Subject: Six-axis robot arm, 210 kg payload

Hello,

We supply handling equipment to builders of press lines and spot-welding cells, who build it into their own machines. They keep asking for a floor-mounted six-axis industrial robot arm, and we would like you to design one. We expect to take 300 a year.

It must carry 210 kg, with the load's centre up to 200 mm ahead of the tool flange and 150 mm beside its axis. Reach is 2,650 mm from the upright turning axis to the wrist centre. It must also serve stations only 1.2 m from that axis at table height, all the way round, and put its tool flange 800 mm deep through an opening 320 mm square. The first three axes should manage 80°/s, the wrist axes 130°/s, and positions should repeat within 0.1 mm. The first three axes need mechanical end stops that can stop the loaded arm from full speed.

Our customers provide a plinth 1,200 mm square with M20 anchors, a hoist that limits the arm to 1,450 kg, and a 400 V three-phase supply good for 9.6 kW. The halls are dusty, with some splashing, so IP54, at 5 to 40 °C. Tools are drilled to ISO 9409-1-160-6-M10. They need two 12 mm air hoses, 24 V signals and a field bus, ready to plug in close to the forearm.

We aim to pay about €35,000 per arm, without the control cabinet. I understand that you machine, weld, cut sheet, paint and assemble in house, and buy from foundries, forges, moulders, gear and heat-treatment shops, electronics assemblers and the usual drive and hydraulic suppliers.

Please tell us early if any of this can't be met.

Kind regards,
Purchasing, handling systems

**Design reasoning**

**Holding 210 kg at full reach**

The payload weighs 2,060 N, and its lever governs everything. I put the shoulder 350 mm ahead of the turning axis and 735 above the floor. The lower arm is 1,265 long, and the wrist centre lies 1,030 ahead of the elbow and 235 above it, so 1,056 away. With the load 200 ahead of the flange, its lever about the shoulder is 2.76 m, which makes 5,700 N m. The links bring the total to about 12,200 N m by my estimate.

A drive alone would need 12,200 / (201 × 0.8) = 76 N m from its motor all the time, against the 35 N m of a 5.5 kW servo. That costs a larger motor and reducer, and eats into the 9.6 kW supply. So I balance the arm. Steel springs would have to give about 28 to 37 kN over 200 mm, or 6.5 kJ. At 600 MPa of shear, and with that preload, they store about 0.49 J/cm³, which means some 105 kg of spring. A gas-oil cylinder with two 0.95 litre accumulators does it with about 30 kg.

Its bore is 56 and its rod 30, so the pulling area is 1,756 mm². At an estimated 209 bar with the arm forward, it pulls 36.7 kN on a 215 mm lever: 7,900 N m. The J2 drive keeps less than 5,100 N m at 20 °C, and some 500 more at 5 °C, where the gas is weaker. Its motor gives 35 × 201 × 0.8 = 5,600, and the reducer is rated at 6,000. After a fast swing with the gas at 60 °C I expect 295 bar and 52 kN; the 8 mm barrel wall then sees about 120 MPa. The cylinder pulls beside the shoulder, so I order J2's reducer with tapered roller main bearings for 20,000 N m of tilt, against an estimated 18,300. That 9 % rests on a guess, so the tilt must be worked out again from weighed links.

For the elbow I consider a parallel link driven from the shoulder. Between the near station and full reach the elbow opens from 42° to 170°. Even centred on that 128°, a parallelogram's lever falls to sin 26°, or 44 % of its crank, just where the load is greatest. I put the J3 motor in the elbow instead. Its 90 kg with reducer costs about 1,100 N m at the shoulder. The load asks 3,200 N m of J3 and the links about 1,400; the reducer is rated at 4,900, and the motor gives 5,200.

The lower arm is a hollow, one-sided casting, so the forearm can fold past it. At its waist, 222 by 227 with 13 mm walls, the full 12,200 N m gives only about 17 MPa: stiffness and casting set the wall.

**A wrist that fits through the opening**

With a coaxial motor at the wrist and the swivel held on both sides, J5 would need 210 mm of motor, 67 of reducer, 24 of side plate and 58 for the opposite arm, about 360 in all. That doesn't pass 320. I put the three wrist motors above the elbow and drive through three coaxial shafts in the forearm. No wire then enters the wrist.

J4 and J5 must hold the load 462 mm from the wrist centre: 950 N m, or about 1,070 with the sideways offset and the wrist's own weight. Both have 1,250 N m reducers, and their motors give 10 × 157 × 0.8 = 1,250 and 10 × 164 × 0.8 = 1,300. J6 needs 2,060 × 0.15 = 310 N m and has 10 × 81 × 0.8 = 650. Its drive crosses the bend by mitre gears and a 25 mm toothed belt. The mitres, belt and pulleys are stock items, which serves the price.

The forearm is a grey iron tube, 168 outside with an 11 mm wall. With J3 at its peak of 11,000 N m, I estimate 8.4 kN m at its root: 42 MPa on a section modulus of 200 cm³. The wrist plugs onto two splines, so it can be built on the bench and exchanged whole.

**All the way round, and stopping there**

The cables rise through the middle of J1, in a tube with an 80 mm bore. That rules out a coaxial motor, so J1's motor stands behind the axis and drives a hollow reducer through a 26 to 110 spur pair, 151 to 1 in all. The reducer gives 3,100 N m, and the drive may peak at 7,800. For an estimated 3,600 kg m² of loaded arm, that is 2.2 rad/s², or about 0.9 s to full speed.

A fixed J1 stop 30 wide and a 50 mm peg at 280 radius would take 80 / 280 rad, or 16°, out of the circle. I use a lever that the turret's peg tips over, so that J1 turns 180° either way and stops 1.7° later. At full speed the arm carries an estimated 6.6 kJ; the lever bends and absorbs 7, but not the drive's push too, and is then renewed. It pries its slot with about 270 kN, so the base is ductile iron.

J2 and J3 stop on polyurethane buffers. J2's peak of 15,000 N m puts 69 kN on one, and J3's 11,000 puts 50, so turret, lower arm and elbow housing are ductile iron too.

The feet point along the plinth's diagonals, with the connector box between the rear pair. J2's peak, the balancer and the arm's weight tilt the base by about 28 kN m, which is 15 kN on the worst M20 when the arm points over it.

**Making and building it**

At 300 a year the large links are cored sand castings. Fabricated boxes would need many welds, stress relief and still the same milling, and the price doesn't allow that. The castings ask for draft and core openings, and walls mostly of 11 to 15 mm. The swivel is cast aluminium, since it hangs beyond the wrist. Shafts, pins and piston are turned; covers are laser-cut. The eight spur gears are hobbed and case-hardened, then honed by a gear shop. Motors come in two frames, and J2 and J3 share one type.

The harness is clamped below and above J1, loops across J2 and J3, and runs inside the lower arm. It ends at the motors, at the balancer's pressure switch, and at two sockets and two air couplings on the elbow.

Assembly starts with the base on an open stand, because J1's output screws enter from below. Then come turret, lower arm, elbow, forearm, shafts, wrist and balancer, and the harness last. The price of this order is that separating J1 in service means lifting the robot back onto such a stand. Two of the wrist's screws need an angle head.

**Check against the brief**

- Payload and offsets: met on rated torque at every axis but J2 and J3. J3 needs about 3,200 + 1,400 = 4,600 N m of 4,900, too close for estimated links, which have to be weighed. In a cold hall J2 may keep 5,100 + 500 = 5,600 N m, which is all that its motor gives, so its load and the balancer's share are still to be tested.
- Reach 2,650: met. J2 stops 80° forward, so a lower arm of 1,240 would give 350 + 1,221.2 + 1,056.5 = 2,628 mm, 22 short. At 1,265 it gives 350 + 1,245.8 + 1,056.5 = 2,652, for about 2 kg more iron and 150 N m more at J2.
- Station at 1.2 m: met; the elbow closes to 33° and needs 42°. All round: met, ±180°.
- Opening: met with J4 and J5 at zero; the wrist then needs 286 mm about the forearm's axis, and the flange stands 968 mm ahead of the elbow's sockets. The wrist can't roll right round inside the opening, since the side plate's edge sweeps about 330 mm.
- Speeds: met; the slowest main axis does 95°/s and the slowest wrist axis 150.
- Repeatability: to be tested. J1's gear backlash of 0.16 mm alone is worth 0.09 mm at full reach when a point is approached from both sides.
- End stops: J1 missed with its drive still pushing, which the 6.6 kJ leave out. The lever yields at 15 kN m, 0.2 m under the peg, and so holds J1 with 15 × 0.28 / 0.2 = 21 kN m. Taking 7 kJ turns J1 0.33 rad, over which 7,800 N m add 2.6 kJ. It needs a stronger lever than the one drawn, with a slot to match, and a crash test. J2 missed: its buffer's force builds up from nothing, so it takes at most 69 kN × 22 mm / 2 = 0.76 kJ, and the payload alone carries 2.2. It is sized for the drive's peak torque alone; the arm's unbalanced weight on top of that is to be tested, and a crash at speed is too much for it. J3 missed too: its buffer takes at most 50 kN × 22 mm / 2 = 0.55 kJ, and the payload alone carries 0.7. Before release both axes need longer steel stops that crush and are then renewed, like J1's lever, sized for the whole arm's energy plus the drive's push and crash-tested. Their lugs and horns must be strengthened to match, and J2 must keep its 80° forward. The model doesn't have these stops yet: it still has the polyurethane buffers and their present lugs and horns.
- Mass: to be tested; a 210 kg arm of like reach weighs 1,270 kg. Plinth: met, about 1,035 by 910 with the connectors' levers.
- 9.6 kW, IP54 and 5 to 40 °C: to be tested. J2 alone may take up to 5,100 × 1.66 / 0.8 = 10.6 kW when it lifts the loaded arm at 95°/s, so the cabinet's power limit or energy store is to be worked out first.
- Tool pattern: holes and 100 mm recess met; the rim is 186, not the standard's 200, so tools must centre in the recess. The buyer has still to say whether any centre on the rim; if so, it must grow to 200.
- Services near the forearm: met, with two couplings for 12 mm hose and two 24 V sockets, for signals and field bus, on the elbow's front.
- €35,000: not costed; quotes and shop hours are still to be gathered. Castings, shared motors, and stock mitres and belt serve it.

One more weak spot: the inner bearing on each of J6's cross shafts carries 1,320 N at rated torque. (9.95 / 1.32)³ = 428 million turns, or 5,900 hours at 1,215 rpm, which is 90°/s at J6, and 4,100 at the brief's 130°/s. The life under a welding cell's real loads is still to be worked out.

design.py (build123d, millimetres) builds the pieces and their assembly, and ends with product, the parts list, where each made piece names the folder of its shop programs. Part 1 of 5:

FILE: design.py
from functools import cache
from math import acos, asin, atan2, cos, degrees, hypot, pi, radians, sin, tan
from typing import NamedTuple

from build123d import *


# ---------------------------------------------------------------- faces and hole patterns
def top(z, x=0, y=0):
    return Plane((x, y, z), (1, 0, 0), (0, 0, 1))


def under(z, x=0, y=0):
    return Plane((x, y, z), (1, 0, 0), (0, 0, -1))


def near(y, x=0, z=0):
    """A face that looks to -y, the lower arm's side; its coordinates are x and z."""
    return Plane((x, y, z), (1, 0, 0), (0, -1, 0))


def far(y, x=0, z=0):
    return Plane((x, y, z), (1, 0, 0), (0, 1, 0))


def front(x, y=0, z=0):
    """A face that looks to +x, toward the tool; its coordinates are y and z."""
    return Plane((x, y, z), (0, 1, 0), (1, 0, 0))


def rear(x, y=0, z=0):
    return Plane((x, y, z), (0, 1, 0), (-1, 0, 0))


def polar(r, angle, aside=0):
    c, s = cos(radians(angle)), sin(radians(angle))
    return (r * c - aside * s, r * s + aside * c)


def ring(r, count, start=0):
    return [polar(r, start + 360 * k / count) for k in range(count)]


def groups(r, count, step, middles):
    return [polar(r, a + step * (k - (count - 1) / 2)) for a in middles for k in range(count)]


def grid(xs, ys):
    return [(x, y) for x in xs for y in ys]


def oblong(x0, x1, y0, y1, r=0):
    return [(x0, y0, r), (x1, y0, r), (x1, y1, r), (x0, y1, r)]


PITCH = {3: 0.5, 4: 0.7, 5: 0.8, 6: 1, 8: 1.25, 10: 1.5, 12: 1.75, 16: 2, 20: 2.5, 24: 3}
FINE = {10: 1, 12: 1.5, 16: 1.5, 22: 1.5}  # pitches of ports to ISO 9974-1 and of screw plugs
CLEAR = {3: 3.4, 4: 4.5, 5: 5.5, 6: 6.6, 8: 9, 10: 11, 12: 13.5, 16: 17.5, 20: 22}
HEAD = {3: 5.5, 4: 7, 5: 8.5, 6: 10, 8: 13, 10: 16, 12: 18, 16: 24}
CENTRE = [(0, 0)]
LEAD_IN = 0.8  # chamfer at the mouth of every seat
SLIP = 0.04  # taken off a spigot or shaft that slides into its seat
TIGHT = 0.02  # taken off a seat that a bearing's outer ring is pressed into (N7)
PRESS = 0.07  # interference of the cable tube, the stop peg and the pivot pin
DOWEL = (10, 24)  # clocks each link on its reducer
DOWEL_SLOT, DOWEL_DEPTH = (DOWEL[0] + 3, DOWEL[0] + SLIP), 13  # takes its free end: length and width, depth


class Holes(NamedTuple):
    """Like holes in one face. kind: drill, tap, ream, slot (for a dowel) or seat (milled, with a flat floor and a lead-in)."""

    face: Plane
    points: list
    kind: str
    d: float
    depth: float
    through: bool = False
    sunk: tuple = (0, 0)  # counterbore: diameter, depth
    back: bool = False  # the mouth looks against the face's normal
    sink: float = 0  # countersink of a drilled hole: diameter
    cone: float = 140  # the drill's angle
    past: float = 1.5  # how far the drill goes past the reamer
    fine: bool = False

    @property
    def pitch(self):
        return (FINE if self.fine else PITCH)[self.d] if self.kind == "tap" else 0

    @property
    def mouths(self):
        way = -self.face.z_dir if self.back else self.face.z_dir
        return [Plane(self.face.from_local_coords(p), self.face.x_dir, way) for p in self.points]

    @property
    def core(self):
        """Diameter and depth of the drill that goes first."""
        if self.kind == "tap":
            return round(self.d - self.pitch + 0.01, 1), self.depth + 2 * self.pitch
        return (round(self.d - 0.3, 1), self.depth + self.past) if self.kind == "ream" else (self.d, self.depth)

    @property
    def profile(self):
        r, (sunk_d, sunk) = self.d / 2, self.sunk
        if self.kind == "seat":
            return [(0, 0), (r + LEAD_IN, 0), (r, -LEAD_IN), (r, -self.depth), (0, -self.depth)]
        points = [(0, 0), *([(sunk_d / 2, 0), (sunk_d / 2, -sunk)] if sunk else []), *([(self.sink / 2, 0), (r, r - self.sink / 2)] if self.sink else [(r, -sunk)]), (r, -self.depth)]
        if self.through:
            return [*points, (0, -self.depth)]
        core_d, deep = self.core
        tail = [(core_d / 2, -self.depth), (core_d / 2, -deep)] if deep > self.depth else []
        return [*points, *tail, (0, -deep - core_d / 2 / tan(radians(self.cone / 2)))]


IN_JIG = {"cone": 118, "past": 0}  # for blind holes made on the drill press


def tapped(face, points, m, depth, **more):
    return Holes(face, points, "tap", m, depth, **more)


def ported(face, points, m, depth, **more):
    return tapped(face, points, m, depth, fine=True, **more)


def cleared(face, points, m, depth, sunk=0, **more):
    return Holes(face, points, "drill", CLEAR[m], depth, True, (HEAD[m] + 2, sunk), **more)


def reamed(face, points, d, depth, **more):
    return Holes(face, points, "ream", d, depth, **more)


def slotted(face, point, depth, toward=(0, 0), **more):
    """A dowel's slot points to the pilot or the other dowel, so that it clocks the piece whatever their distance."""
    middle = face.from_local_coords(point)
    return Holes(Plane(middle, middle - face.from_local_coords(toward), face.z_dir), CENTRE, "slot", DOWEL_SLOT[1], depth, **more)


def seat(face, d, depth, points=CENTRE, **more):
    return Holes(face, points, "seat", d, depth, **more)


def grease_hole(face, wall):
    """For a headless plug, which lies under the surface."""
    return ported(face, CENTRE, 10, wall + 2, through=True)


ZERO_PIN = 8


def zero_hole(face, point, depth=12, **more):
    """For the mastering pin, which passes from one link into the next only when their axis stands at zero"""
    return reamed(face, [point], ZERO_PIN, depth, **more)


class Plug(NamedTuple):
    """A bulkhead connector or coupling: widths and heights."""

    flange: tuple
    screws: list
    window: tuple  # in the panel
    insert: tuple  # behind the panel
    body: tuple  # and its depth
    lever: float  # its reach
    air: bool = False


PLUG_FLANGE, PLUG_INSERT = 5.5, 10  # thickness of the flange, length of the insert


# ---------------------------------------------------------------- axes
SHOULDER_X, SHOULDER_Z = 350, 735
ARM_LENGTH, ARM_LEAN = 1265, 15
FOREARM_RISE, FOREARM_LENGTH = 235, 1030
FLANGE_X = 262  # wrist centre to tool face
DRAFT = 1.5  # on sand castings


# ---------------------------------------------------------------- bought drives
class Motor(NamedTuple):
    frame: float
    length: float
    cap: tuple  # encoder: diameter, length
    spigot: float
    circle: float
    screw: int
    flange: float
    shaft: tuple  # diameter, length, tapped end
    key: tuple  # width, height over the shaft
    plugs: tuple  # power and encoder: diameter, distance from the flange, top

    @property
    def screws(self):
        return ring(self.circle / 2, 4, 45)


BIG_MOTOR = Motor(180, 335, (112, 72), 114.3, 200, 12, 18, (35, 79, 12), (10, 3), ((54, 294, 182), (26, 358, 86)))
J1_MOTOR = BIG_MOTOR._replace(length=305, plugs=((54, 264, 182), (26, 328, 86)))
SMALL_MOTOR = Motor(130, 178, (102, 32), 110, 145, 8, 12, (24, 40, 8), (8, 3), ((40, 115, 110), (28, 193, 74)))
SHAFT_COLLAR = 8  # the motor shafts' shoulder, from the flange


class Journal(NamedTuple):
    """The pair of ball bearings that carries a wrist reducer's input shaft, shut in between a shoulder and a circlip in the carrier."""

    bearing: tuple  # bore, outside, width
    places: tuple  # where each begins along z
    clip: tuple  # the circlip's bore; its groove's diameter and width

    @property
    def clip_z(self):
        return self.places[0] - self.clip[2]

    def hollow(self, tail):
        r, groove, floor = self.bearing[1] / 2, self.clip[1] / 2, self.places[1] + self.bearing[2]
        return [(r, tail), (r, self.clip_z), (groove, self.clip_z), (groove, self.places[0]), (r, self.places[0]), (r, floor), (r - 3, floor), (r - 3, floor + 1), (0, floor + 1)]


J5_JOURNAL, J6_JOURNAL = Journal((30, 55, 13), (-14, 16), (48, 58, 2)), Journal((17, 35, 10), (-35, 0), (30.5, 37, 1.6))
J1_OUTLET = (104, 120)  # where J1's grease leaves the carrier: radius, angle
J6_ZERO_R, J6_ZERO_ANGLE = 90, 315
J4_ZERO, J5_ZERO, J6_ZERO = (117, 0), (109, 0), polar(J6_ZERO_R, J6_ZERO_ANGLE)  # the mastering pin passes through the cases' flanges


class Reducer(NamedTuple):
    """Two-stage cycloidal unit. z = 0 is the seat of the case's flange, +z the output side."""

    flange: tuple  # radius, thickness
    tail: tuple  # radius, length
    nose: tuple  # radius, z of its end
    output: tuple  # radius, z of its face
    race: tuple  # main bearings: inner radius, outer radius, width
    case_m: int
    case_screws: list
    output_m: int
    output_screws: list
    thread: float  # depth of the output's threads; 0: the screws pass through
    dowel: tuple
    hollow: list  # the carrier's middle, from the tail to the output: radius, z
    recess: float = 0  # depth at which the output's screws begin
    spare: list = ()  # plain holes in the case's flange


J1 = Reducer((220, 30), (190, 24), (190, 86), (160, 97), (156, 176, 20), 12, ring(205, 16, 11.25), 16, groups(135, 6, 15, (60, 180, 300)), 32, polar(135, 0),
             [(80.5, -24), (80.5, 8), (50, 8), (50, 97)])
# J2's main bearings bear 18,300 N m of tilt at most: the counterbalance's pull beside them, and J1's peak at full reach. Each has 76 tapered rollers 10 x 20 at 40 degrees,
# for 210 kN; their pressure centres lie 310 apart, so that this tilt and the pull ask 90 kN of one
J2 = Reducer((185, 28), (155, 42), (155, 70), (138, 88), (128, 148, 28), 12, ring(170, 32), 16, groups(112, 6, 15, (30, 150, 270)), 0, polar(112, 90),
             [(28.5, -42), (28.5, 40.5), (0, 40.5), (0, 88)])
J3 = Reducer((185, 22), (150, 12), (140, 86), (128, 98), (122, 134, 18), 12, ring(170, 16), 12, groups(114, 6, 11.5, (30, 150, 270)) + groups(91, 5, 13, (30, 150, 270)), 25, polar(100, 90),
             [(28.5, -12), (28.5, 70.5), (0, 70.5), (0, 98)])
J4 = Reducer((134, 22), (105, 30), (106, 54), (99, 59), (93, 101, 14), 8, groups(122, 5, 9.5, (45, 135, 225, 315)), 10, [polar(86, s * a) for s in (1, -1) for a in (22, 55, 73, 91, 109, 132)], 20, polar(86, 0),
             [(38.5, -30), (38.5, 5.5), (22, 5.5), (22, 53), (58, 53), (58, 59)], spare=ring(J4_ZERO[0], 4))
J5 = Reducer((122, 14), (92, 32), (98, 26), (90, 35), (79, 87, 12), 10, ring(109, 16, 11.25), 10, groups(72, 4, 16, (60, 180, 300)) + groups(52, 3, 21, (60, 180, 300)), 20, polar(62, 0),
             [*J5_JOURNAL.hollow(-32), (0, 35)], spare=[J5_ZERO])
J6 = Reducer((110, 12), (76, 42), (85, 24), (80, 27.5), (62, 71, 12), 8, ring(100, 16, 11.25), 10, ring(40, 12, 90)[1:], 18, polar(40, 90),
             [*J6_JOURNAL.hollow(-42), (0, 18), (55, 18), (55, 27.5)], 9.5, [J6_ZERO])


class Gear(NamedTuple):
    module: float
    teeth: int
    z0: float  # where the teeth begin and end
    z1: float

    @property
    def pitch(self):
        return self.module * self.teeth / 2

    @property
    def tip(self):
        return self.pitch + self.module


BACKLASH = 0.08  # off each gear's teeth; the spur gears' flanks are honed to it after hardening, to grade 6 of ISO 1328

# ---------------------------------------------------------------- base
SKIRT_R, SKIRT_H, FOOT_R, FOOT_HALF = 398, 32, 556, 197
CONE = ((352, 48), (231, 252))
COLLAR_R, BASE_TOP, DECK_Z, DECK_UNDER = 243, 348, 260, 228
BASE_WALL = 15
NOTCH = (195, 103, 95, 252)  # in the front of the cone: back wall, half width, floor, roof
BOX_HALF, BOX_TOP, BOX_X, SILL_X = 165, 308, -480, -513
BOX_ROOT = ((-170, 226), (-200, 225))  # where the box's roof ends in the cone's wall, outside and inside: x, z
TURRET_Z = 352  # its underside, the seat of the J1 reducer's case
J1_FACE = TURRET_Z - J1.output[1]
FOOT_ANGLES = (45, 135, 225, 315)
PANEL_SCREWS = grid((-150, -52, 52, 150), (172, 294))
HATCH_SCREWS = grid((-148, -50, 50, 148), (40, 110))
PANEL_WINDOW, HATCH_WINDOW = oblong(-138, 138, 182, 286, 12), oblong(-134, 134, 48, 102, 10)
TUBE_R, TUBE_BORE, TUBE_TOP = 45, 80, 512  # cable tube
CLAMP_POST, CLAMP_RING = 95, (74, 86, 20)  # harness clamps: face to middle; bore, outside, width
BASE_CLAMP = (-300, 170)  # on the connector box's far wall: x, z
DECK_SEAL, DECK_MIDDLE = 230, (DECK_UNDER + J1_FACE) / 2  # the O-ring under the J1 carrier lies inside its screws
DRAIN_R = 246  # face of the drain's boss
DRAIN = Plane((*polar(DRAIN_R, J1_OUTLET[1]), DECK_MIDDLE), (0, 0, 1), (*polar(1, J1_OUTLET[1]), 0))
J1_ZERO = (0, 236)
# J1's swing stop stands in a slot in the notch's floor, and leans to either side. The turret's peg tips it over until its foot lies on both walls, 1.7 degrees past 180 either way.
# The loaded arm at full reach and speed carries 6.6 kJ. Then the lever bends above the slot at 15 kN m, takes up 7 kJ at its bare yield before its nose can pass under the peg, and is renewed
LEVER_X, LEVER_Z, LEVER_T, LEVER_SWING = 250, 50, 40, 12  # its back, the height of its pin, its thickness (bright flat h11, normalised), its lean
LEVER_NOSE, LEVER_TAIL, LEVER_WAIST = (15, 296), 40, 20  # half width and height; under the pin; half the straight part beside it
LEVER_PIN, LEVER_BOSS_X = (16, 140), 364  # the pin only guides the lever, whose hole is 1 wider
LEVER_LOCK_X, LEVER_LOCK = 310, (8, 30)  # a set screw from the notch's floor keeps the pin in
SLOT_X, SLOT_HALF, SLOT_RELIEF = (LEVER_X - 0.5, LEVER_X + LEVER_T + 0.5), 43, 10  # the cutter runs on past the slot's corners
STOP_BLOCK = (208, 90)  # round the slot, under the notch's floor: back, half width. The base is of ductile iron, for the lever pries the slot with 270 kN
PEG_X, PEG, PEG_SEAT, PEG_BOSS_R = -280, (50, 120), 62, 50
BASE_CUTS = {
    "carrier seat": seat(top(DECK_Z), 2 * J1.output[0], DECK_Z - J1_FACE),
    "tube seat": seat(under(DECK_UNDER), 2 * TUBE_R, J1_FACE - DECK_UNDER),
    "carrier screws": cleared(under(DECK_UNDER), J1.output_screws, 16, J1_FACE - DECK_UNDER),
    "carrier dowel": slotted(under(J1_FACE), J1.dowel, DOWEL_DEPTH, back=True),
    "floor bolts": Holes(top(SKIRT_H), [polar(452, a, s) for a in FOOT_ANGLES for s in (-75, 75)], "drill", CLEAR[20], SKIRT_H, True, (42, 2)),  # 8 x M20
    "floor pins": reamed(top(SKIRT_H), [polar(500, a) for a in FOOT_ANGLES[::2]], 20, SKIRT_H, through=True),
    "eyebolts": tapped(top(SKIRT_H), [polar(440, a) for a in FOOT_ANGLES], 20, SKIRT_H, through=True),  # the folded robot is slung from four M20 eyebolts
    "clamp": tapped(far(BOX_HALF, *BASE_CLAMP), CENTRE, 10, BASE_WALL, through=True),
    "drain way": Holes(DRAIN, CENTRE, "drill", 14, DRAIN_R - J1_OUTLET[0] + 6, **IN_JIG),
    "drain": ported(DRAIN, CENTRE, 16, 14),
    "outlet": Holes(top(J1_FACE), [polar(*J1_OUTLET)], "drill", 10, J1_FACE - DECK_MIDDLE),
    "stop pin": reamed(front(LEVER_BOSS_X, 0, LEVER_Z), CENTRE, LEVER_PIN[0], LEVER_PIN[1] + 1, **IN_JIG),
    "stop lock": tapped(top(NOTCH[2], LEVER_LOCK_X), CENTRE, LEVER_LOCK[0], NOTCH[2] - LEVER_Z - 5, through=True),
    "zero": zero_hole(top(BASE_TOP), J1_ZERO),
    "earth": tapped(under(DECK_UNDER, -90, -42), CENTRE, 6, 14),
    "panel screws": tapped(front(BOX_X), PANEL_SCREWS, 6, 12, back=True),
    "hatch screws": tapped(front(SILL_X), HATCH_SCREWS, 6, 13, back=True),
}
SHEET, PANEL_T, GASKET = 3, 5, 2
SOCKET_X, HOLDER_X = -60, 10  # on the board: the lead's socket, and the plus pin of the holder for a 2/3 A cell
HOLDER_PEGS = [(HOLDER_X + x, 0) for x in (10.4, 27.4)]
PANEL_PLUGS, PANEL_PLUG = [(y, 232) for y in (-104, 0, 104)], Plug((43, 140), grid((-16, 16), (-65, 65)), (35, 108), (33, 96), (42, 118, 44), 92)  # housing size 24B
BOARD, BOARD_SCREWS, BOARD_Z, STANDOFF = (170, 44), grid((-79, 79), (-16, 16)), 74, 10  # encoder battery board

# ---------------------------------------------------------------- turret
RIM_R, LIP_Z, LIP_TOP, DOME_Z = 258, 395, 410, 492
J1_PINION, J1_WHEEL = Gear(2.5, 26, 84, 110), Gear(2.5, 110, 0, 24)
J1_MOTOR_X, J1_MOTOR_Z = -(J1_PINION.pitch + J1_WHEEL.pitch), 505
MOTOR_ISLAND, ISLAND_RISE = oblong(J1_MOTOR_X - 80, J1_MOTOR_X + 80, -80, 80, 9), 4  # is faced all over, and holds the motor's flange clear of the cast pad round it
WHEEL_Z, WHEEL_SCREWS, WHEEL_BEARING = 396, ring(70, 6), (110, 140, 16)
WHEEL_HUB = 31  # to its bearing
BOSS_UNDER = WHEEL_Z + WHEEL_HUB - 2
TUBE_SEAL = (2 * TUBE_R, 110, 12)
RING_R, RING_NEAR, RING_FAR = 203, -30, 58
J2_SEAT = RING_NEAR + J2.flange[1]
ADAPTER_R, ADAPTER_T, ADAPTER_SCREWS = 183, 22, ring(170, 8, 16.875)
PIVOT_X, PIVOT_Z, PIVOT_R, BALANCER_Y = -545, 657, 62, -235
PIN_D, PIN_LENGTH, PIN_HEAD = 40, 110, (56, 14)
EYE_BEARING, EYE_RACE, EYE_BALL = (40, 62, 28), 22, 53  # ISO 12240-1 spherical bearing GE 40: its outer ring's width, its sphere
EYE_RING, EYE_CLIP = (PIN_D + 0.1, 48, 6), (55, 65, 2)  # spacer ring beside it; DIN 472 circlip: bore, groove, width
# The cylinder swings on a stepped pin, shrunk into the bracket's boss: 52 kN bend it with 2,070 N m, and press 66 MPa on its seat's edge
PIVOT_SHANK, PIVOT_NECK, PIVOT_WASHER = (60, 88), (52, 26), (13, 50, 8)
BOSS_Y = BALANCER_Y + EYE_BEARING[2] / 2 + PIVOT_NECK[1]
STOP_R, BUFFER = 216, (42, 22)
J2_BACK, J2_FORWARD, OVERRUN = 60, 80, 1  # from upright; a buffer is met that far past the range
J2_LUG = (54, 80)  # angles of the faces of the lower arm's lug
J2_STOPS, J2_STOP_Y = ((J2_LUG[0] - J2_FORWARD - OVERRUN, 1), (J2_LUG[1] + J2_BACK + OVERRUN, -1)), -57  # angle of the buffer's top, and the way it looks
HORN_R, HORN_Y, HORN_SWEEP = (190, 244), (-80, 10), 50  # the horns under those buffers: radii, faces, and the angle over which each runs into the ring
J2_ZERO = polar(207, -85)
CLAMP_BOSS = rear(SHOULDER_X - RING_R - 5, 30, SHOULDER_Z)  # behind the shoulder's ring
FILLER, GUARD_Y, GUARD_TOP, TURRET_PAD_Z = (-105, -152), -95, 572, 452
BOX_WALL, CORE_HOLES = 24, [(200, 560), (-425, 625), (-320, 535)]  # in the far walls of pedestal and bracket: x, z


def buffer_face(y, x, z, r, angle, way):
    """Where a buffer stands, whose top lies on the radius at that angle."""
    px, pz = polar(r, angle, -way * BUFFER[1])
    nx, nz = polar(0, angle, way)
    return Plane((x + px, y, z + pz), (0, 1, 0), (nx, 0, nz))


TURRET_CUTS = {
    "J1 seat": seat(under(TURRET_Z), 2 * J1.tail[0], J1.tail[1] + 2),
    "J1 screws": tapped(under(TURRET_Z), J1.case_screws, 12, 24),
    "bearing seat": seat(under(BOSS_UNDER), WHEEL_BEARING[1], WHEEL_BEARING[2] + 2),  # H7: the outer ring slides in
    "seal seat": seat(top(DOME_Z + 6), *TUBE_SEAL[1:]),
    "motor seat": seat(top(J1_MOTOR_Z, J1_MOTOR_X), BIG_MOTOR.spigot, 6),
    "motor screws": tapped(top(J1_MOTOR_Z, J1_MOTOR_X), BIG_MOTOR.screws, 12, 21),
    "filler": ported(top(J1_MOTOR_Z), [FILLER], 12, 44, through=True),
    "peg seat": seat(under(TURRET_Z, PEG_X), PEG[0] - PRESS, PEG_SEAT),
    "J1 zero": zero_hole(top(TURRET_Z), J1_ZERO, 90, through=True, back=True),
    "J2 zero": zero_hole(near(RING_NEAR, SHOULDER_X, SHOULDER_Z), J2_ZERO, **IN_JIG),
    "clamp": tapped(CLAMP_BOSS, CENTRE, 10, 13),
    **{f"ring hole {k}": tapped(Plane((SHOULDER_X + x, 30, SHOULDER_Z + z), (0, 1, 0), (x, 0, z)), CENTRE, 8, 12) for k, (x, z) in enumerate(groups(RING_R, 2, 10, (90,)))},  # for the user's hoses
    "J2 recess": seat(near(RING_NEAR, SHOULDER_X, SHOULDER_Z), 2 * J2.flange[0] + 1, J2.flange[1]),
    "J2 seat": seat(near(J2_SEAT, SHOULDER_X, SHOULDER_Z), 2 * J2.tail[0], RING_FAR - J2_SEAT),
    "J2 screws": tapped(near(J2_SEAT, SHOULDER_X, SHOULDER_Z), J2.case_screws, 12, 25),
    "adapter screws": tapped(far(RING_FAR, SHOULDER_X, SHOULDER_Z), ADAPTER_SCREWS, 10, 19),
    "pin seat": seat(near(BOSS_Y, PIVOT_X, PIVOT_Z), *PIVOT_SHANK),
    "lip hole": tapped(top(LIP_TOP), [(-252, -165)], 8, LIP_TOP - LIP_Z, through=True),  # these three for the user's equipment
    "pad hole": tapped(top(TURRET_PAD_Z), [(-126, -214)], 12, 18),
    "bracket hole": tapped(Plane((-495, -110, 715), (0, 1, 0), (-18, 0, 190)), CENTRE, 8, 12),
    **{f"buffer {k}": tapped(buffer_face(J2_STOP_Y, SHOULDER_X, SHOULDER_Z, STOP_R, *stop), CENTRE, 8, 14) for k, stop in enumerate(J2_STOPS)},
}

# ---------------------------------------------------------------- lower arm: origin on J2, z along the arm
ARM_ROWS = [  # z, rear x, front x, outer y, inner y, radius of the outer edges, of the inner ones
    (-90, -300, 170, -322, -86, 16, 12), (-10, -263, 170, -335, -86, 17, 12), (70, -218, 170, -352, -90, 19, 14), (150, -178, 164, -374, -99, 22, 18),
    (300, -148, 139, -410, -131, 25, 25), (570, -114, 113, -446, -191, 25, 25), (835, -111, 111, -463, -236, 25, 25), (995, -124, 124, -464, -262, 25, 20),
    (1065, -132, 132, -462, -275, 25, 14), (1155, -145, 145, -458, -276, 25, 9), (1225, -154, 154, -455, -276, 25, 8), (ARM_LENGTH, -156, 156, -454, -276, 25, 8)]
ARM_WALL = 13
HUB_R, HUB_INNER, HUB_OUTER, FLAT_R, FLAT_Y = 195, -85, -186, 166, -208
SKIRT = (159, 182, -50)  # covers the reducer's nose: inner and outer radius, y of its edge
EYE_X, EYE_Z, LOBE_R, LUG_R, FORK = -214, -19, 55, 44, 21.5  # the balancer's rod eye; half the fork's gap
PIN_SEAT_Y = -300
J2_FACE = J2_SEAT - J2.output[1]
J3_NEAR, J3_FAR = -259, -207  # the elbow's ring
J3_SEAT = J3_NEAR + J3.flange[1]
J3_FACE = J3_SEAT - J3.output[1]
POCKET_Y, POCKET_R, POCKET_ANGLES = -386, 136, (30, 150, 270)
POCKET_ARC, POCKET_CORNER = (149, 190), 15  # their inner wall: its radius, and its centre from the axis
PADS, PAD = ((278, -414), (975, -473)), (62, 26)  # oval pads: z and face y; half axes
CABLE_HOLES, CABLE_HOLE = (380, 905), 84  # square to the inner face
ARM_CLAMP = (62, 74, CLAMP_RING[2])  # one beside each hole, and one under the elbow, take the pull of the harness's loops
ARM_CLAMP_SEATS, CLAMP_SPOT = ((-50, -177, 480), (-62, -246, 855)), (24, 9)  # spot-faced: diameter, depth
J3_UP, J3_DOWN = 120, 55
J3_STOPS, J3_STOP_R, J3_STOP_Y = ((17, -1), (101, 1)), 222, -233
J3_REAR_LUG = J3_STOPS[1][0] + J3_UP + OVERRUN - ARM_LEAN  # angle of the face that the upper buffer meets
J3_ZERO = polar(J3_STOP_R, J3_REAR_LUG + 12)
ARM_CUTS = {
    "J2 seat": seat(far(HUB_INNER), 2 * J2.output[0], HUB_INNER - J2_FACE),
    "J2 screws": tapped(near(J2_FACE), J2.output_screws, 16, 32, back=True),
    "J2 dowel": slotted(near(J2_FACE), J2.dowel, DOWEL_DEPTH, back=True),
    "J3 seat": seat(far(J3_FACE + 6, 0, ARM_LENGTH), 2 * J3.output[0], 6),
    "J3 screws": cleared(near(POCKET_Y, 0, ARM_LENGTH), J3.output_screws, 12, J3_FACE - POCKET_Y),
    "J3 dowel": slotted(near(J3_FACE, 0, ARM_LENGTH), J3.dowel, DOWEL_DEPTH, back=True),
    "pin seat": seat(near(PIN_SEAT_Y, EYE_X, EYE_Z), PIN_D, PIN_LENGTH + 2),
    "pin screw": tapped(near(PIN_SEAT_Y + PIN_LENGTH + 2, EYE_X, EYE_Z), CENTRE, 12, 22),
    **{f"pad {k}": tapped(near(y, 0, z), grid((-36, 36), (0,)), 8, 10) for k, (z, y) in enumerate(PADS)},
    **{f"clamp {k}": tapped(far(y + CLAMP_SPOT[1], x, z), CENTRE, 10, CLAMP_SPOT[1] + 13, sunk=CLAMP_SPOT) for k, (x, y, z) in enumerate(ARM_CLAMP_SEATS)},
    "J2 zero": zero_hole(near(HUB_INNER - 6), J2_ZERO, 90, through=True, back=True),
    "J3 zero": zero_hole(near(-216, 0, ARM_LENGTH), J3_ZERO, back=True, **IN_JIG),
}

# ---------------------------------------------------------------- elbow housing: origin on J3
ELBOW_FRONT, ELBOW_R, ELBOW_SIDE, ELBOW_WALL = 237, 200, -160, 13
CASE_HALF, CASE_TOP, CASE_LOW, CASE_DEPTH, PLATE_T, CASE_WALL = 145, 143, -128, 136, 24, 28  # the gear case, about the forearm's axis
MOTOR_X = ELBOW_FRONT - CASE_DEPTH  # the wrist motors' flanges; places along the wrist's shafts count from here
J3_RING_R, J3_BAND_R, J3_MOTOR_Y = 196, 214, -138
CHEEK_TOP, CHEEK_LOW = 253, 90
J4_PINION, J4_WHEEL = Gear(2, 26, 74, 94), Gear(2, 74, 75, 93)
J5_PINION, J5_WHEEL = Gear(2, 33, 49, 69), Gear(2, 67, 50, 68)
J6_PINION, J6_WHEEL = Gear(2, 35, 25, 43), Gear(2, 35, 26, 42)
WRIST_GEARS = ((J4_PINION, J4_WHEEL, 133), (J5_PINION, J5_WHEEL, 47), (J6_PINION, J6_WHEEL, 270))  # with the motor's angle round the forearm
WRIST_MOTORS = [polar(p.pitch + w.pitch, a) for p, w, a in WRIST_GEARS]
PLATE_SCREWS = [*grid((-133, 133), (-92, -30, 45, 100)), (0, 131), *grid((-90, 90), (-116,))]
PLATE_DOWELS = grid((-133, 133), (8,))
ROOT_R, ROOT_T, ROOT_SPIGOT, ROOT_SCREWS = 141, 22, (170, 15), ring(125, 16)
ROOT_DOWEL, ROOT_PILOT_R = polar(104, 270), ROOT_SPIGOT[0] / 2 - 0.07  # the forearm's spigot has play for a milled seat
SERVICE_PLATE, SERVICE_T = (-68, 136, -70, 86), 5
SERVICE_SCREWS = grid((-58, 34, 126), (-61, 77))
SOCKETS, SOCKET = [(-2, 42), (92, 38)], Plug((52, 58), [(-21, -24), (21, 24)], (32, 38), (30, 36), (33, 54, 56), 82)  # signal and field bus for the tool
AIR_PORTS, AIR_PORT = [(2, -32), (92, -34)], Plug((44, 44), [(-17, -18), (17, 18)], (24, 18), (22, 16), (25, 34, 50), 70, True)
J3_HUB_R, J3_GREASE_Y = 126, -184
ELBOW_CLAMP_R, ELBOW_CLAMP_ANGLE, ELBOW_CLAMP_Y = 240, 239, -125  # the harness clamp's ear, under the housing
ELBOW_CLAMP = far(ELBOW_CLAMP_Y, *polar(ELBOW_CLAMP_R, ELBOW_CLAMP_ANGLE))
ELBOW_CUTS = {
    "J3 recess": seat(near(J3_NEAR), 2 * J3.flange[0] + 1, J3.flange[1]),
    "J3 seat": seat(near(J3_SEAT), 2 * J3.tail[0], J3.tail[1] + 2),
    "J3 screws": tapped(near(J3_SEAT), J3.case_screws, 12, 21),
    "motor seat": seat(far(J3_MOTOR_Y), BIG_MOTOR.spigot, 6),
    "motor screws": tapped(far(J3_MOTOR_Y), BIG_MOTOR.screws, 12, 21),
    "forearm seat": seat(front(ELBOW_FRONT, 0, FOREARM_RISE), ROOT_SPIGOT[0], CASE_WALL),
    "forearm screws": tapped(front(ELBOW_FRONT, 0, FOREARM_RISE), ROOT_SCREWS, 10, 20.5),
    "forearm dowel": reamed(front(ELBOW_FRONT, 0, FOREARM_RISE), [ROOT_DOWEL], DOWEL[0], 12),
    "service screws": tapped(front(ELBOW_FRONT), SERVICE_SCREWS, 6, ELBOW_WALL, through=True),
    "plate screws": tapped(front(MOTOR_X + PLATE_T, 0, FOREARM_RISE), PLATE_SCREWS, 8, 18, back=True),
    "plate dowels": reamed(front(MOTOR_X + PLATE_T, 0, FOREARM_RISE), PLATE_DOWELS, DOWEL[0], 12, back=True),
    "filler": ported(far(CASE_HALF, 168, FOREARM_RISE), grid((0,), (-80, 80)), 12, 28, through=True),
    "J3 filler": grease_hole(rear(-J3_HUB_R, J3_GREASE_Y), 21),
    "J3 drain": grease_hole(under(-J3_HUB_R, 0, J3_GREASE_Y), 21),
    "clamp": tapped(ELBOW_CLAMP, CENTRE, 10, 13),
    "zero": zero_hole(near(J3_MOTOR_Y - 6), J3_ZERO, J3_MOTOR_Y - 8 - ELBOW_SIDE, through=True, back=True),
    **{f"buffer {k}": tapped(buffer_face(J3_STOP_Y, 0, 0, J3_STOP_R, *stop), CENTRE, 8, 14) for k, stop in enumerate(J3_STOPS)},
}

# ---------------------------------------------------------------- forearm: origin at its root, z along it, y up
FOREARM_R, FOREARM_WALL, J4_SEAT = 84, 11, 524
SADDLES, SADDLE_TOP = (142, 292), 90
BELL_R = 113  # outside it the back of the root flange is turned, for the screws' heads
ROOT_BEARING, ROOT_SEAL, ROOT_BEARING_Z = (55, 90, 18), (60, 80, 8), -6
ROOT_CLIP = (92, ROOT_BEARING_Z - 2.6, 2.6)  # groove for an SB 90 circlip behind that bearing
FOREARM_CUTS = {
    "root screws": cleared(top(ROOT_T), ROOT_SCREWS, 10, ROOT_T),
    "root dowel": slotted(top(0), ROOT_DOWEL, DOWEL_DEPTH, back=True),
    "J4 screws": tapped(top(J4_SEAT), J4.case_screws, 8, 20),
    "zero": zero_hole(top(J4_SEAT), J4_ZERO),
    "saddles": tapped(far(SADDLE_TOP), grid((-36, 36), [-z for z in SADDLES]), 8, 10),
}

# ---------------------------------------------------------------- wrist: origin at its centre
WRIST_X = FOREARM_LENGTH - MOTOR_X  # the centre, counted from the motors
J4_FACE = ELBOW_FRONT + J4_SEAT + J4.output[1] - FOREARM_LENGTH
WRIST_FLANGE, NECK_R, THROAT_R, KNUCKLE_R, KNUCKLE_Y = (103, 22), 70, 57, 60, 62
ZERO_EAR = 14  # thickness of the ear on the wrist's flange
J5_SEAT, DRUM_BACK = -82, -55
J5_FACE = J5_SEAT - J5.output[1]
SLEEVE_D, SLEEVE_LAND, SLEEVE_FLANGE, SLEEVE_BEARING = 80, -112, (2 * J4.hollow[-1][0], 11), (30, 55, 13)  # the bevel pinions' bearing sleeve
SLEEVE_BEARINGS = (-130, -81)
SLEEVE_RECESS, SLEEVE_SCREWS, SHIM = 6, ring(49, 4, 45), 0.5  # the shim under the sleeve's flange is chosen to set the J5 mitres' mesh
WRIST_SPOT_R = 76  # outside it the back of the wrist's flange is milled, for the screws' heads
SUPPORT_BEARING, SUPPORT_SEAL, SUPPORT_Y = (60, 85, 13), (70, 85, 7), 41
SEAL_TRACK = (SUPPORT_BEARING[0], SUPPORT_SEAL[0], 10)  # a hard ring for the seal's lip
TRUNNION = (SUPPORT_BEARING[0] - SLIP, SEAL_TRACK[0] + 2 * TIGHT)  # slides into the bearing, grips that ring
WRIST_CUTS = {
    "sleeve recess": seat(rear(J4_FACE), SLEEVE_FLANGE[0], SLEEVE_RECESS),
    "sleeve seat": seat(rear(J4_FACE + SLEEVE_RECESS), SLEEVE_D, 100),
    "sleeve screws": tapped(rear(J4_FACE + SLEEVE_RECESS), SLEEVE_SCREWS, 5, 13),
    "J4 zero": zero_hole(front(J4_FACE), J4_ZERO, ZERO_EAR, through=True, back=True),
    "J5 zero": zero_hole(near(J5_SEAT), J5_ZERO),
    "J4 screws": cleared(front(J4_FACE), J4.output_screws, 10, WRIST_FLANGE[1], back=True),
    "J4 dowel": slotted(front(J4_FACE), J4.dowel, DOWEL_DEPTH, back=True),
    "J5 seat": seat(near(J5_SEAT), 2 * J5.tail[0], J5.tail[1] + 2),
    "J5 screws": tapped(near(J5_SEAT), J5.case_screws, 10, 18.5),
    "bearing seat": seat(far(KNUCKLE_Y), SUPPORT_BEARING[1] - TIGHT, KNUCKLE_Y - SUPPORT_Y),
    "filler": grease_hole(far(THROAT_R, -85), 17),
    "drain": grease_hole(under(-KNUCKLE_R), 12),
}
PLATE_INNER, PLATE_OUTER, PLATE_R, PLATE_HALF, PLATE_END = -114, -138, 99, 66, 170  # side plate
SWIVEL_SCREWS = grid((153,), (-50, -23, 23, 50))
SWIVEL_DOWELS = grid((138,), (-56, 56))  # far apart, to bear J5's torque
SWIVEL_DOWEL_HOLE, SWIVEL_DOWEL_POSITION = DOWEL[0] + 0.03, 0.02  # both bear, so both are round: a sliding fit in the side plate, at close positions
# J6's belt is a 25 AT10: its peak of 26 N m pulls 750 N, and the eleven teeth in mesh bear 950 at 3,000 rpm
BELT_LENGTH, BELT_PITCH, BELT_WIDTH, BELT_BACK, BELT_TOOTH, BELT_SLACK = 500, 10, 25, 2, 2.5, 0.6
PULLEY_TEETH, PULLEY_W, PULLEY_HUB = 22, 30, 21  # the shaft's screw lies sunk in it
PULLEY_R = PULLEY_TEETH * BELT_PITCH / 2 / pi - 0.9
CROSS_X, J6_SEAT = (BELT_LENGTH - BELT_SLACK - PULLEY_TEETH * BELT_PITCH) / 2, 216  # the second cross shaft; the swivel's face
SWIVEL_R, SWIVEL_BACK, ARM_INNER, ARM_RIM, BELT_FLOOR = 88, 150, 65, 118, 84
PULLEY_Y, FAR_ARM = BELT_FLOOR + 2, (68, 200)  # the arm that holds the belt: half width, end
# On each cross shaft a lip seal between the two bearings keeps the gears' grease from the belt
CROSS_BEARING = PULLEY_BEARING = (17, 40, 12)
CROSS_SEAL = (22, CROSS_BEARING[1], 7)
CROSS_SEAL_Y, PULLEY_BEARING_Y = 57, 66
CROSS_AXES = [(0, 0), (CROSS_X, 0)]
BELT_ROOM, COVER_T, COVER_SEAL_R, COVER_SCREW_R, MITRE_CASE_R = 47, 5, 52, 60, 41
ROLLER, ECCENTRIC = (30, 50, 27), 3  # tension roller inside the belt, which it never bends backward: hub, outside, width
ROLLER_AT = (CROSS_X / 2, PULLEY_R + (BELT_SLACK * CROSS_X / 2) ** 0.5 - BELT_TOOTH - ROLLER[1] / 2)
COVER_SCREWS = [polar(COVER_SCREW_R, a) for a in (90, 150, 210, 270)] + grid((75, 150), (-COVER_SCREW_R, COVER_SCREW_R))
SIDE_PLATE_CUTS = {
    "J5 seat": seat(far(PLATE_INNER), 2 * J5.output[0], PLATE_INNER - J5_FACE),
    "J5 screws": cleared(near(PLATE_OUTER), J5.output_screws, 10, J5_FACE - PLATE_OUTER, sunk=5),
    "J5 dowel": slotted(near(J5_FACE), J5.dowel, DOWEL_DEPTH, back=True),
    "swivel screws": cleared(near(PLATE_OUTER), SWIVEL_SCREWS, 12, PLATE_INNER - PLATE_OUTER, sunk=11),
    "swivel dowel": reamed(far(PLATE_INNER), SWIVEL_DOWELS, SWIVEL_DOWEL_HOLE, 12.5),
    "zero": zero_hole(near(PLATE_OUTER), J5_ZERO, PLATE_INNER - PLATE_OUTER, through=True),
}
SWIVEL_CUTS = {
    "J6 seat": seat(front(J6_SEAT), 2 * J6.tail[0], J6.tail[1] + 2),
    "J6 screws": tapped(front(J6_SEAT), J6.case_screws, 8, 23.5),
    "plate screws": tapped(near(PLATE_INNER), SWIVEL_SCREWS, 12, 25),
    "plate dowels": reamed(near(PLATE_INNER), SWIVEL_DOWELS, DOWEL[0], 12),
    "key way": Holes(near(PLATE_INNER), CROSS_AXES[1:], "drill", 10.5, 90, True),  # takes the key to the bevel gear's screw
    "key way plug": ported(near(PLATE_INNER), CROSS_AXES[1:], 12, 14),
    "zero": zero_hole(front(J6_SEAT), J6_ZERO),
    "bearing seats": seat(far(BELT_FLOOR), CROSS_BEARING[1], BELT_FLOOR - SUPPORT_Y, CROSS_AXES),  # each takes both bearings and the seal between them
    "shaft ways": Holes(far(SUPPORT_Y), CROSS_AXES, "drill", 30, 8, True),
    "cover screws": tapped(far(ARM_RIM), COVER_SCREWS, 5, 13),
    "roller screw": tapped(far(BELT_FLOOR), [(ROLLER_AT[0] - ECCENTRIC, ROLLER_AT[1])], 6, 13),
    "filler": grease_hole(top(MITRE_CASE_R, CROSS_X), 10),
    "drain": grease_hole(under(-MITRE_CASE_R, CROSS_X), 10),
}
CLIP_GROOVE = (42.5, PULLEY_BEARING_Y + PULLEY_BEARING[2], 1.85)  # DIN 472: diameter, y, width
# Takes tools to ISO 9409-1-160-6-M10, centred in the recess 100 H7: one pin hole 10 H7, and a thread at every 30 degrees from it. The rim is smaller than the standard's.
TOOL_R, TOOL_RECESS, TOOL_T, TOOL_HOLES = 93, (100, 8), FLANGE_X - J6_SEAT - J6.output[1], ring(80, 12, 90)
TOOL_CUTS = {
    "J6 screws": cleared(top(-TOOL_RECESS[1]), J6.output_screws, 10, TOOL_T + J6.recess - TOOL_RECESS[1], sunk=10.5),
    "J6 dowel": slotted(top(-TOOL_T - J6.recess), J6.dowel, DOWEL_DEPTH, back=True),
    "tool screws": tapped(top(0), TOOL_HOLES[1:], 10, TOOL_T, through=True),
    "tool pins": reamed(top(0), TOOL_HOLES[:1], 10, 12),
}
# The mastering pin passes through this slot in the rim, and the J6 case, into the swivel
TOOL_SLOT = [(*polar(r, J6_ZERO_ANGLE, s * ZERO_PIN / 2), corner) for r, s, corner in ((J6_ZERO_R - 5, 1, 4), (J6_ZERO_R - 5, -1, 4), (TOOL_R + 5, -1, 0), (TOOL_R + 5, 1, 0))]


class Mitre(NamedTuple):
    """A stock mitre gear; distances count from the cones' apex."""

    module: float
    teeth: int
    width: float
    bore: float
    key: tuple
    toe: float  # where the bore begins
    back: float
    hub: tuple  # diameter, end


BIG_MITRE, MITRE_RING = Mitre(3, 24, 13, 30, (6, 3), 42, 47, (50, 65)), (30.1, 42, 3)  # with the ring between its hub and the bearing
SMALL_MITRE = Mitre(2.5, 18, 9, 14, (5, 2), 18.2, 27, (27, 37))

# ---------------------------------------------------------------- counterbalance: origin on the pivot, x along the cylinder
BORE, BARREL_D, BARREL_X, ROD_D = 56, 72, (72, 408), 30
HEAD_X, HEAD_R, HEAD_HALF, HEAD_TOP = (400, 462), 50, 27, 118
PORT, PORT_ANGLE = (400, 96), 22
REAR_EYE, ROD_EYE = (60, 76, 58), (48, 36, 88)  # radius, width, length of the neck
# The rear eye's round stub and the bevelled barrel take a butt weld through the whole wall, backed by the spigot: 32 MPa at 52 kN. The bead is not drawn
STUB_D, WELD_BEVEL = 74, 7
PISTON_L, ROD_LENGTH, ROD_THREAD = 52, 425, (24, 32)  # the rod between its shoulders
GLAND, GLAND_SCREWS = (44, 16, 26), ring(36.5, 6, 30)  # flange radius, thickness, spigot
GLAND_NOSE = (56, 30)  # diameter, end
ACCUMULATOR = (138, 162, 14)  # diameter, length, neck
# Bar: charged at 20 C with the arm upright; after a fast swing fully forward at 60 C, when 1.7 litres of nitrogen, as a real gas, take up 0.36 litre of oil; the burst plug
CHARGE, TOP_PRESSURE, BURST = 160, 295, 350
TRIP = 105  # the pressure switch: a fast swing back from full reach cools the gas to 134 bar at 20 C, and to 120 at 0 C

SHOULDER = Pos(SHOULDER_X, 0, SHOULDER_Z)
ARM = SHOULDER * Rot(0, -ARM_LEAN, 0)
ARM_TOP = ARM * Pos(0, 0, ARM_LENGTH)
ELBOW = Pos(ARM_TOP.position)
GEAR_CASE = ELBOW * front(MOTOR_X, 0, FOREARM_RISE).location
FOREARM = GEAR_CASE * Pos(0, 0, CASE_DEPTH)
WRIST = ELBOW * Pos(FOREARM_LENGTH, 0, FOREARM_RISE)
EYE = (ARM * Pos(EYE_X, BALANCER_Y, EYE_Z)).position
BALANCER_LENGTH = hypot(EYE.X - PIVOT_X, EYE.Z - PIVOT_Z)
BALANCER = Pos(PIVOT_X, BALANCER_Y, PIVOT_Z) * Rot(0, -degrees(atan2(EYE.Z - PIVOT_Z, EYE.X - PIVOT_X)), 0)
PISTON_X = BALANCER_LENGTH - ROD_EYE[2] - ROD_LENGTH - PISTON_L


# ---------------------------------------------------------------- sketches and features
def outline(points):
    """A closed sketch through corners (x, y) or (x, y, radius)."""
    corners, ends = [Vector(p[0], p[1]) for p in points], []
    for k, (p, here) in enumerate(zip(points, corners)):
        r = p[2] if len(p) > 2 else 0
        a, b = (corners[k - 1] - here).normalized(), (corners[(k + 1) % len(corners)] - here).normalized()
        half = acos(max(-1, min(1, a.dot(b)))) / 2
        ends.append((here + a * (r / tan(half)), here + (a + b).normalized() * (r / sin(half) - r), here + b * (r / tan(half))) if r else (here,))
    edges = []
    for this, following in zip(ends, ends[1:] + ends[:1]):
        if len(this) == 3:
            edges.append(Edge.make_three_point_arc(*this))
        if (this[-1] - following[0]).length > 1e-5:
            edges.append(Edge.make_line(this[-1], following[0]))
    face = Face(Wire(edges))
    return face if face.normal_at().Z > 0 else -face


def disc(r, x=0, y=0):
    return Face(Wire.make_circle(r, top(0, x, y)))


def prism(face, sketch, height, draft=0, mode=Mode.ADD):
    """Extrudes a sketch, or a list of corners, out of a face."""
    sketch = outline(sketch) if isinstance(sketch, list) else sketch
    return extrude(face * sketch, abs(height), dir=face.z_dir * (height / abs(height)), taper=draft, mode=mode)


def spun(face, profile, mode=Mode.ADD):
    """Revolves a profile of (radius, height) about a face's normal."""
    return revolve(face * (Plane.XZ * outline(profile)), Axis(face.origin, face.z_dir), mode=mode)


def rod(face, r, z0, z1, mode=Mode.ADD, bore=0):
    return spun(face, oblong(bore, r, z0, z1), mode)


def machine(*patterns):
    """Cuts patterns of holes, slots and seats."""
    for holes in patterns:
        if holes.kind == "slot":
            cutter = Solid.extrude(outline(centred(DOWEL_SLOT, holes.d / 2)), (0, 0, -holes.depth))
        else:
            cutter = Solid.revolve(Plane.XZ * outline(holes.profile), 360, Axis.Z)
        add([cutter.moved(mouth.location) for mouth in holes.mouths], mode=Mode.SUBTRACT)


def eye_outline(r, neck, half, blend, corner):
    """A round eye with a neck toward +x."""
    high, slope = r / cos(radians(35)), tan(radians(35))
    return [(neck, -half, corner), (neck, half, corner), ((high - half) / slope, half, blend), (0, high, r), (-high / slope, 0, r), (0, -high, r), ((high - half) / slope, -half, blend)]


def stop_block(r0, r1, angle, way, thick):
    """The lug under a buffer, in the joint's plane."""
    a, b = -way * BUFFER[1], -way * (BUFFER[1] + thick)
    return [polar(r0, angle, a), (*polar(r1, angle, a), 4), (*polar(r1, angle, b + way * 12), 8), polar(r0 - 12, angle, b - way * 14)]

def stop_horn(angle, way):
    """Bears a J2 buffer, and runs back along the shoulder's ring into it."""
    (r0, r1), foot, end = HORN_R, -way * BUFFER[1], angle - way * HORN_SWEEP
    horn = outline([polar(r0 - 20, angle, foot), (*polar(r1, angle, foot), 4), (*polar(r1, angle - way * HORN_SWEEP / 3), 60), (*polar(RING_R + 2, end), 6), polar(r0 - 20, end)])
    horn = (horn - disc(r0)).faces()[0]
    return horn.fillet_2d(3, [v for v in horn.vertices() if hypot(v.X, v.Y) < r0 + 0.01])


def sector(r0, r1, a0, a1, corner=4):
    """Part of a ring, with rounded corners."""
    face = ((disc(r1) - disc(r0)) & outline([(0, 0), *(polar(2 * r1, a) for a in (a0, (a0 + a1) / 2, a1))])).faces()[0]
    return face.fillet_2d(corner, face.vertices())


# ---------------------------------------------------------------- castings
def box_profile(inset):
    """The connector box behind the base, seen from the side."""
    face, (x, z) = 18 * bool(inset), BOX_ROOT[bool(inset)]
    return [(x, 28 + inset), (SILL_X + face, 28 + inset), (SILL_X + face, 120), (BOX_X + face, 158), (BOX_X + face, BOX_TOP - inset), (-345, BOX_TOP - inset, 20), (x, z)]


def cone_at(z):
    (r0, z0), (r1, z1) = (CONE[0][0] + 11, SKIRT_H - 2), CONE[1]
    return r0 + (r1 - r0) * (z - z0) / (z1 - z0)


@cache
def base_skin():
    with BuildPart() as skin:
        spun(top(0), [(0, 0), (SKIRT_R, 0), (SKIRT_R - 1, SKIRT_H - 2, 6), (CONE[0][0] + 11, SKIRT_H - 2, 24), (*CONE[1], 12), (228, 268, 6), (COLLAR_R, 282, 4), (COLLAR_R, BASE_TOP), (0, BASE_TOP)])
        foot = [(250, -FOOT_HALF + 10), (445, -FOOT_HALF, 25), (FOOT_R, -42, 25), (FOOT_R, 42, 25), (445, FOOT_HALF, 25), (250, FOOT_HALF - 10)]
        with BuildPart(mode=Mode.PRIVATE) as pad:
            prism(top(0), foot, SKIRT_H, DRAFT)
            fillet(pad.edges().group_by(Axis.Z)[-1], 6)
        add([pad.part.rotate(Axis.Z, a) for a in FOOT_ANGLES])
        with BuildPart() as box:
            prism(near(BOX_HALF), box_profile(0), 2 * BOX_HALF)
            fillet([e for e in box.edges() if abs(e.center().Y) > BOX_HALF - 1 and e.center().Z > 245 and BOX_X + 1 < e.center().X < -201], 8)
        with BuildPart(mode=Mode.SUBTRACT) as notch:
            prism(front(NOTCH[0]), oblong(-NOTCH[1], NOTCH[1], *NOTCH[2:], 10), 200)
            fillet(notch.faces().sort_by(Axis.X)[0].edges(), 8)
        fillet([e for e in skin.edges(Select.LAST) if abs(hypot(e.center().X, e.center().Y) - cone_at(e.center().Z)) < 1 and e.center().Z < NOTCH[3] - 20], 6)
        spun(front(LEVER_BOSS_X, 0, LEVER_Z), [(0, -30), (17, -30), (15, 0, 2), (0, 0)])
        spun(DRAIN, [(0, -24), (18, -24), (16, 0, 2), (0, 0)])
    return skin.part


@cache
def base_room():
    with BuildPart() as room:
        spun(top(0), [(0, -5), (CONE[0][0] - 6, -5), (CONE[0][0] - 8, 32, 20), (CONE[1][0] - 3, DECK_UNDER, 10), (0, DECK_UNDER)])
        prism(front(NOTCH[0] - BASE_WALL), oblong(-NOTCH[1] - BASE_WALL, NOTCH[1] + BASE_WALL, NOTCH[2] - BASE_WALL, 300, 20), 200, mode=Mode.SUBTRACT)
        prism(top(-5), oblong(STOP_BLOCK[0], SKIRT_R, -STOP_BLOCK[1], STOP_BLOCK[1], 25), NOTCH[2], mode=Mode.SUBTRACT)
        with BuildPart() as box:
            prism(near(BOX_HALF - BASE_WALL), box_profile(BASE_WALL), 2 * (BOX_HALF - BASE_WALL))
            rod(top(0), COLLAR_R + 2, DECK_UNDER - 4, BASE_TOP, Mode.SUBTRACT)
        prism(front(BOX_X - 6), PANEL_WINDOW, 30)
        prism(front(SILL_X - 6), HATCH_WINDOW, 30)
        spun(top(0), [(0, DECK_Z), (211, DECK_Z, 10), (213, 284, 8), (227, 298, 8), (228, BASE_TOP + 5), (0, BASE_TOP + 5)])
        rod(top(0), TUBE_R - 3, DECK_UNDER - 1, DECK_Z + 1)
    return room.part


def make_base():
    with BuildPart() as base:
        add(base_skin())
        add(base_room(), mode=Mode.SUBTRACT)
        prism(top(0), oblong(*SLOT_X, -SLOT_HALF, SLOT_HALF), NOTCH[2] + 1, mode=Mode.SUBTRACT)
        for y in (-SLOT_HALF, SLOT_HALF - 2 * SLOT_RELIEF):
            prism(top(0), oblong(SLOT_X[0] - SLOT_RELIEF, SLOT_X[1] + SLOT_RELIEF, y, y + 2 * SLOT_RELIEF, SLOT_RELIEF), NOTCH[2] + 1, mode=Mode.SUBTRACT)
        machine(*BASE_CUTS.values())
        spun(top(J1_FACE), seal_groove(DECK_SEAL), Mode.SUBTRACT)
    return base.part


BRACKET_SIDE = [(-525, 712), (-335, 730, 70), (-130, 470), (-130, 400), (-318, 400), (-434, 494, 150), (-572, 608)]
BRACKET_PLAN = [(-600, -190), (-492, -190, 30), (-150, 152), (-215, 200), (-292, 135, 60), (-495, -68, 30), (-600, -68)]
GUSSET, GUSSET_T = [(-240, -94), (-240, 40), (-280, 40), (-400, -80), (-400, -94)], 30  # props the bracket on the J1 motor's pad against the balancer's pull
PEDESTAL = [(60, 400), (266, 400), (482, 580), (350, 735), (165, 720), (135, 560, 90), (60, 520, 20)]
BUTTRESS = [(404, 268, 195, 150), (500, 380, 215, 112), (545, 432, 230, 60)]  # on the pedestal's far side: z, front x, x and y of its toe


@cache
def turret_skin():
    shoulder = near(0, SHOULDER_X, SHOULDER_Z)
    with BuildPart() as skin:
        spun(top(0), [(0, TURRET_Z), (RIM_R - 1, TURRET_Z), (RIM_R, LIP_Z + 4), (RIM_R + 3, LIP_TOP - 1), (250, LIP_TOP - 1, 18), (203, DOME_Z, 14), (0, DOME_Z)])
        with BuildPart() as lip:
            prism(top(LIP_Z), [(660, 0, 215), (0, 295, 270), (-692, 0, 215), (0, -295, 270)], LIP_TOP - LIP_Z, 3)
            fillet(lip.edges().group_by(Axis.Z)[-1], 7)
        prism(top(DOME_Z - 10), disc(72), 16, 5)  # round the cable tube
        prism(top(LIP_TOP - 4, J1_MOTOR_X), oblong(-98, 98, -98, 98, 26), J1_MOTOR_Z - ISLAND_RISE - LIP_TOP + 4, DRAFT)
        prism(top(J1_MOTOR_Z), MOTOR_ISLAND, -ISLAND_RISE - 2)
        prism(near(GUARD_Y), [(-168, 470), (-168, GUARD_TOP, 25), (-104, GUARD_TOP), (-104, 470)], 19)  # with the collar that runs on from it, keeps the harness off the balancer's rod
        collar = [(140, DOME_Z - 4), (186, DOME_Z - 4), (186, DOME_Z - 1), (175, DOME_Z - 1, 10), (156, GUARD_TOP - 2, 5), (143, GUARD_TOP - 2, 5)]
        revolve(Rot(0, 0, 223) * (Plane.XZ * outline(collar)), Axis.Z, 130)
        spun(top(0, *FILLER), [(0, 430), (44, 430), (40, J1_MOTOR_Z, 18), (0, J1_MOTOR_Z)])
        with BuildPart() as pad:
            prism(top(LIP_TOP - 4), oblong(-150, -52, -238, -170, 10), TURRET_PAD_Z - LIP_TOP + 4, 6)
            fillet(pad.edges().group_by(Axis.Z)[-1], 5)
        spun(shoulder, [(0, -RING_FAR), (RING_R, -RING_FAR, 5), (RING_R, -RING_NEAR, 2), (0, -RING_NEAR)])
        prism(near(RING_FAR), PEDESTAL, RING_FAR - RING_NEAR)
        loft([top(z) * outline([(130, 40), (x, 40), (x, RING_FAR), (toe, y), (130, y)]) for z, x, toe, y in BUTTRESS], ruled=True)
        for stop in J2_STOPS:
            prism(shoulder.offset(-HORN_Y[1]), stop_horn(*stop), HORN_Y[1] - HORN_Y[0])
        spun(CLAMP_BOSS, [(0, -12), (17, -12), (15, 0, 2), (0, 0)])
        prism(top(TURRET_Z, PEG_X), disc(PEG_BOSS_R), LIP_Z + 4 - TURRET_Z, -DRAFT)
        spun(top(0, PEG_X), [(0, LIP_Z + 4), (PEG_BOSS_R - 2, LIP_Z + 4), (PEG_BOSS_R - 4, TURRET_Z + PEG_SEAT + 12, 6), (0, TURRET_Z + PEG_SEAT + 12)])
        with BuildPart() as bracket:
            prism(near(250), BRACKET_SIDE, 500)
            prism(top(380), BRACKET_PLAN, 400, mode=Mode.INTERSECT)
            with BuildPart(mode=Mode.SUBTRACT) as relief:
                prism(top(J1_MOTOR_Z - ISLAND_RISE, J1_MOTOR_X), oblong(-97, 97, -97, 97, 14), 300)
                fillet(relief.edges().group_by(Axis.Z)[0], 8)
        prism(top(J1_MOTOR_Z - ISLAND_RISE), GUSSET, -GUSSET_T)
        spun(near(0, PIVOT_X, PIVOT_Z), [(0, 58), (PIVOT_R, 58, 8), (PIVOT_R, -BOSS_Y, 6), (0, -BOSS_Y)])
    return skin.part


@cache
def turret_room():
    with BuildPart() as room:
        spun(top(0), [(0, TURRET_Z - 5), (187, TURRET_Z - 5), (187, 394, 6), (226, 412, 8), (190, 475, 10), (88, 475, 10), (86, BOSS_UNDER), (66, BOSS_UNDER), (66, 462, 6), (49, 468), (49, DOME_Z + 12), (0, DOME_Z + 12)])
        for x, y in BIG_MOTOR.screws:
            rod(top(0, J1_MOTOR_X + x, y), 16, 466, 480, Mode.SUBTRACT)
        rod(top(0, J1_MOTOR_X), 41, TURRET_Z + J1.tail[1] + 2, J1_MOTOR_Z + 5)
        prism(top(418, J1_MOTOR_X), oblong(-76, 0, -74, 74, 22), 52)
        rod(near(0, SHOULDER_X, SHOULDER_Z), J2.tail[0] - 3, -RING_FAR - 6, -RING_NEAR + 6)
        with BuildPart() as pedestal:  # a closed box, to bear the balancer's twist
            prism(near(RING_FAR - BOX_WALL), [(150, 515, 8), (215, 515), (262, 445, 12), (385, 545), (175, 620), (168, 545, 20)], RING_FAR - RING_NEAR - 2 * BOX_WALL)
            rod(near(0, SHOULDER_X, SHOULDER_Z), RING_R + 4, -100, 100, Mode.SUBTRACT)
        rod(far(0, *CORE_HOLES[0]), 16, 20, 120)
        with BuildPart() as hollow:  # so is the bracket
            prism(near(250), [(-488, 692, 10), (-347, 706, 50), (-200, 515, 10), (-200, 428), (-308, 428, 10), (-418, 519, 130), (-510, 594, 6), (-482, 632, 10)], 500)
            prism(top(380), [(-520, -184), (-180, 156), (-213, 180), (-560, -167)], 400, mode=Mode.INTERSECT)
            prism(top(DOME_Z, J1_MOTOR_X), oblong(-118, 118, -118, 118, 40), 300, mode=Mode.SUBTRACT)
            spun(top(0), [(0, LIP_TOP), (256, LIP_TOP), (208, DOME_Z + 2), (0, DOME_Z + 2)], Mode.SUBTRACT)
            prism(top(LIP_TOP, J1_MOTOR_X), oblong(-104, 104, -104, 104, 26), 90, mode=Mode.SUBTRACT)
        for x, z in CORE_HOLES[1:]:
            rod(Plane((x, x + 380, z), z_dir=(-1, 1, 0)), 24, 0, 45)
        spun(far(0, PIVOT_X, PIVOT_Z), [(0, -94), (42, -94, 12), (46, -50), (0, -50)])
        rod(near(0, PIVOT_X, PIVOT_Z), PIVOT_SHANK[0] / 2 - 5, 90, -BOSS_Y + 5)
    return room.part


def make_turret():
    with BuildPart() as turret:
        add(turret_skin())
        add(turret_room(), mode=Mode.SUBTRACT)
        machine(*TURRET_CUTS.values())
    return turret.part
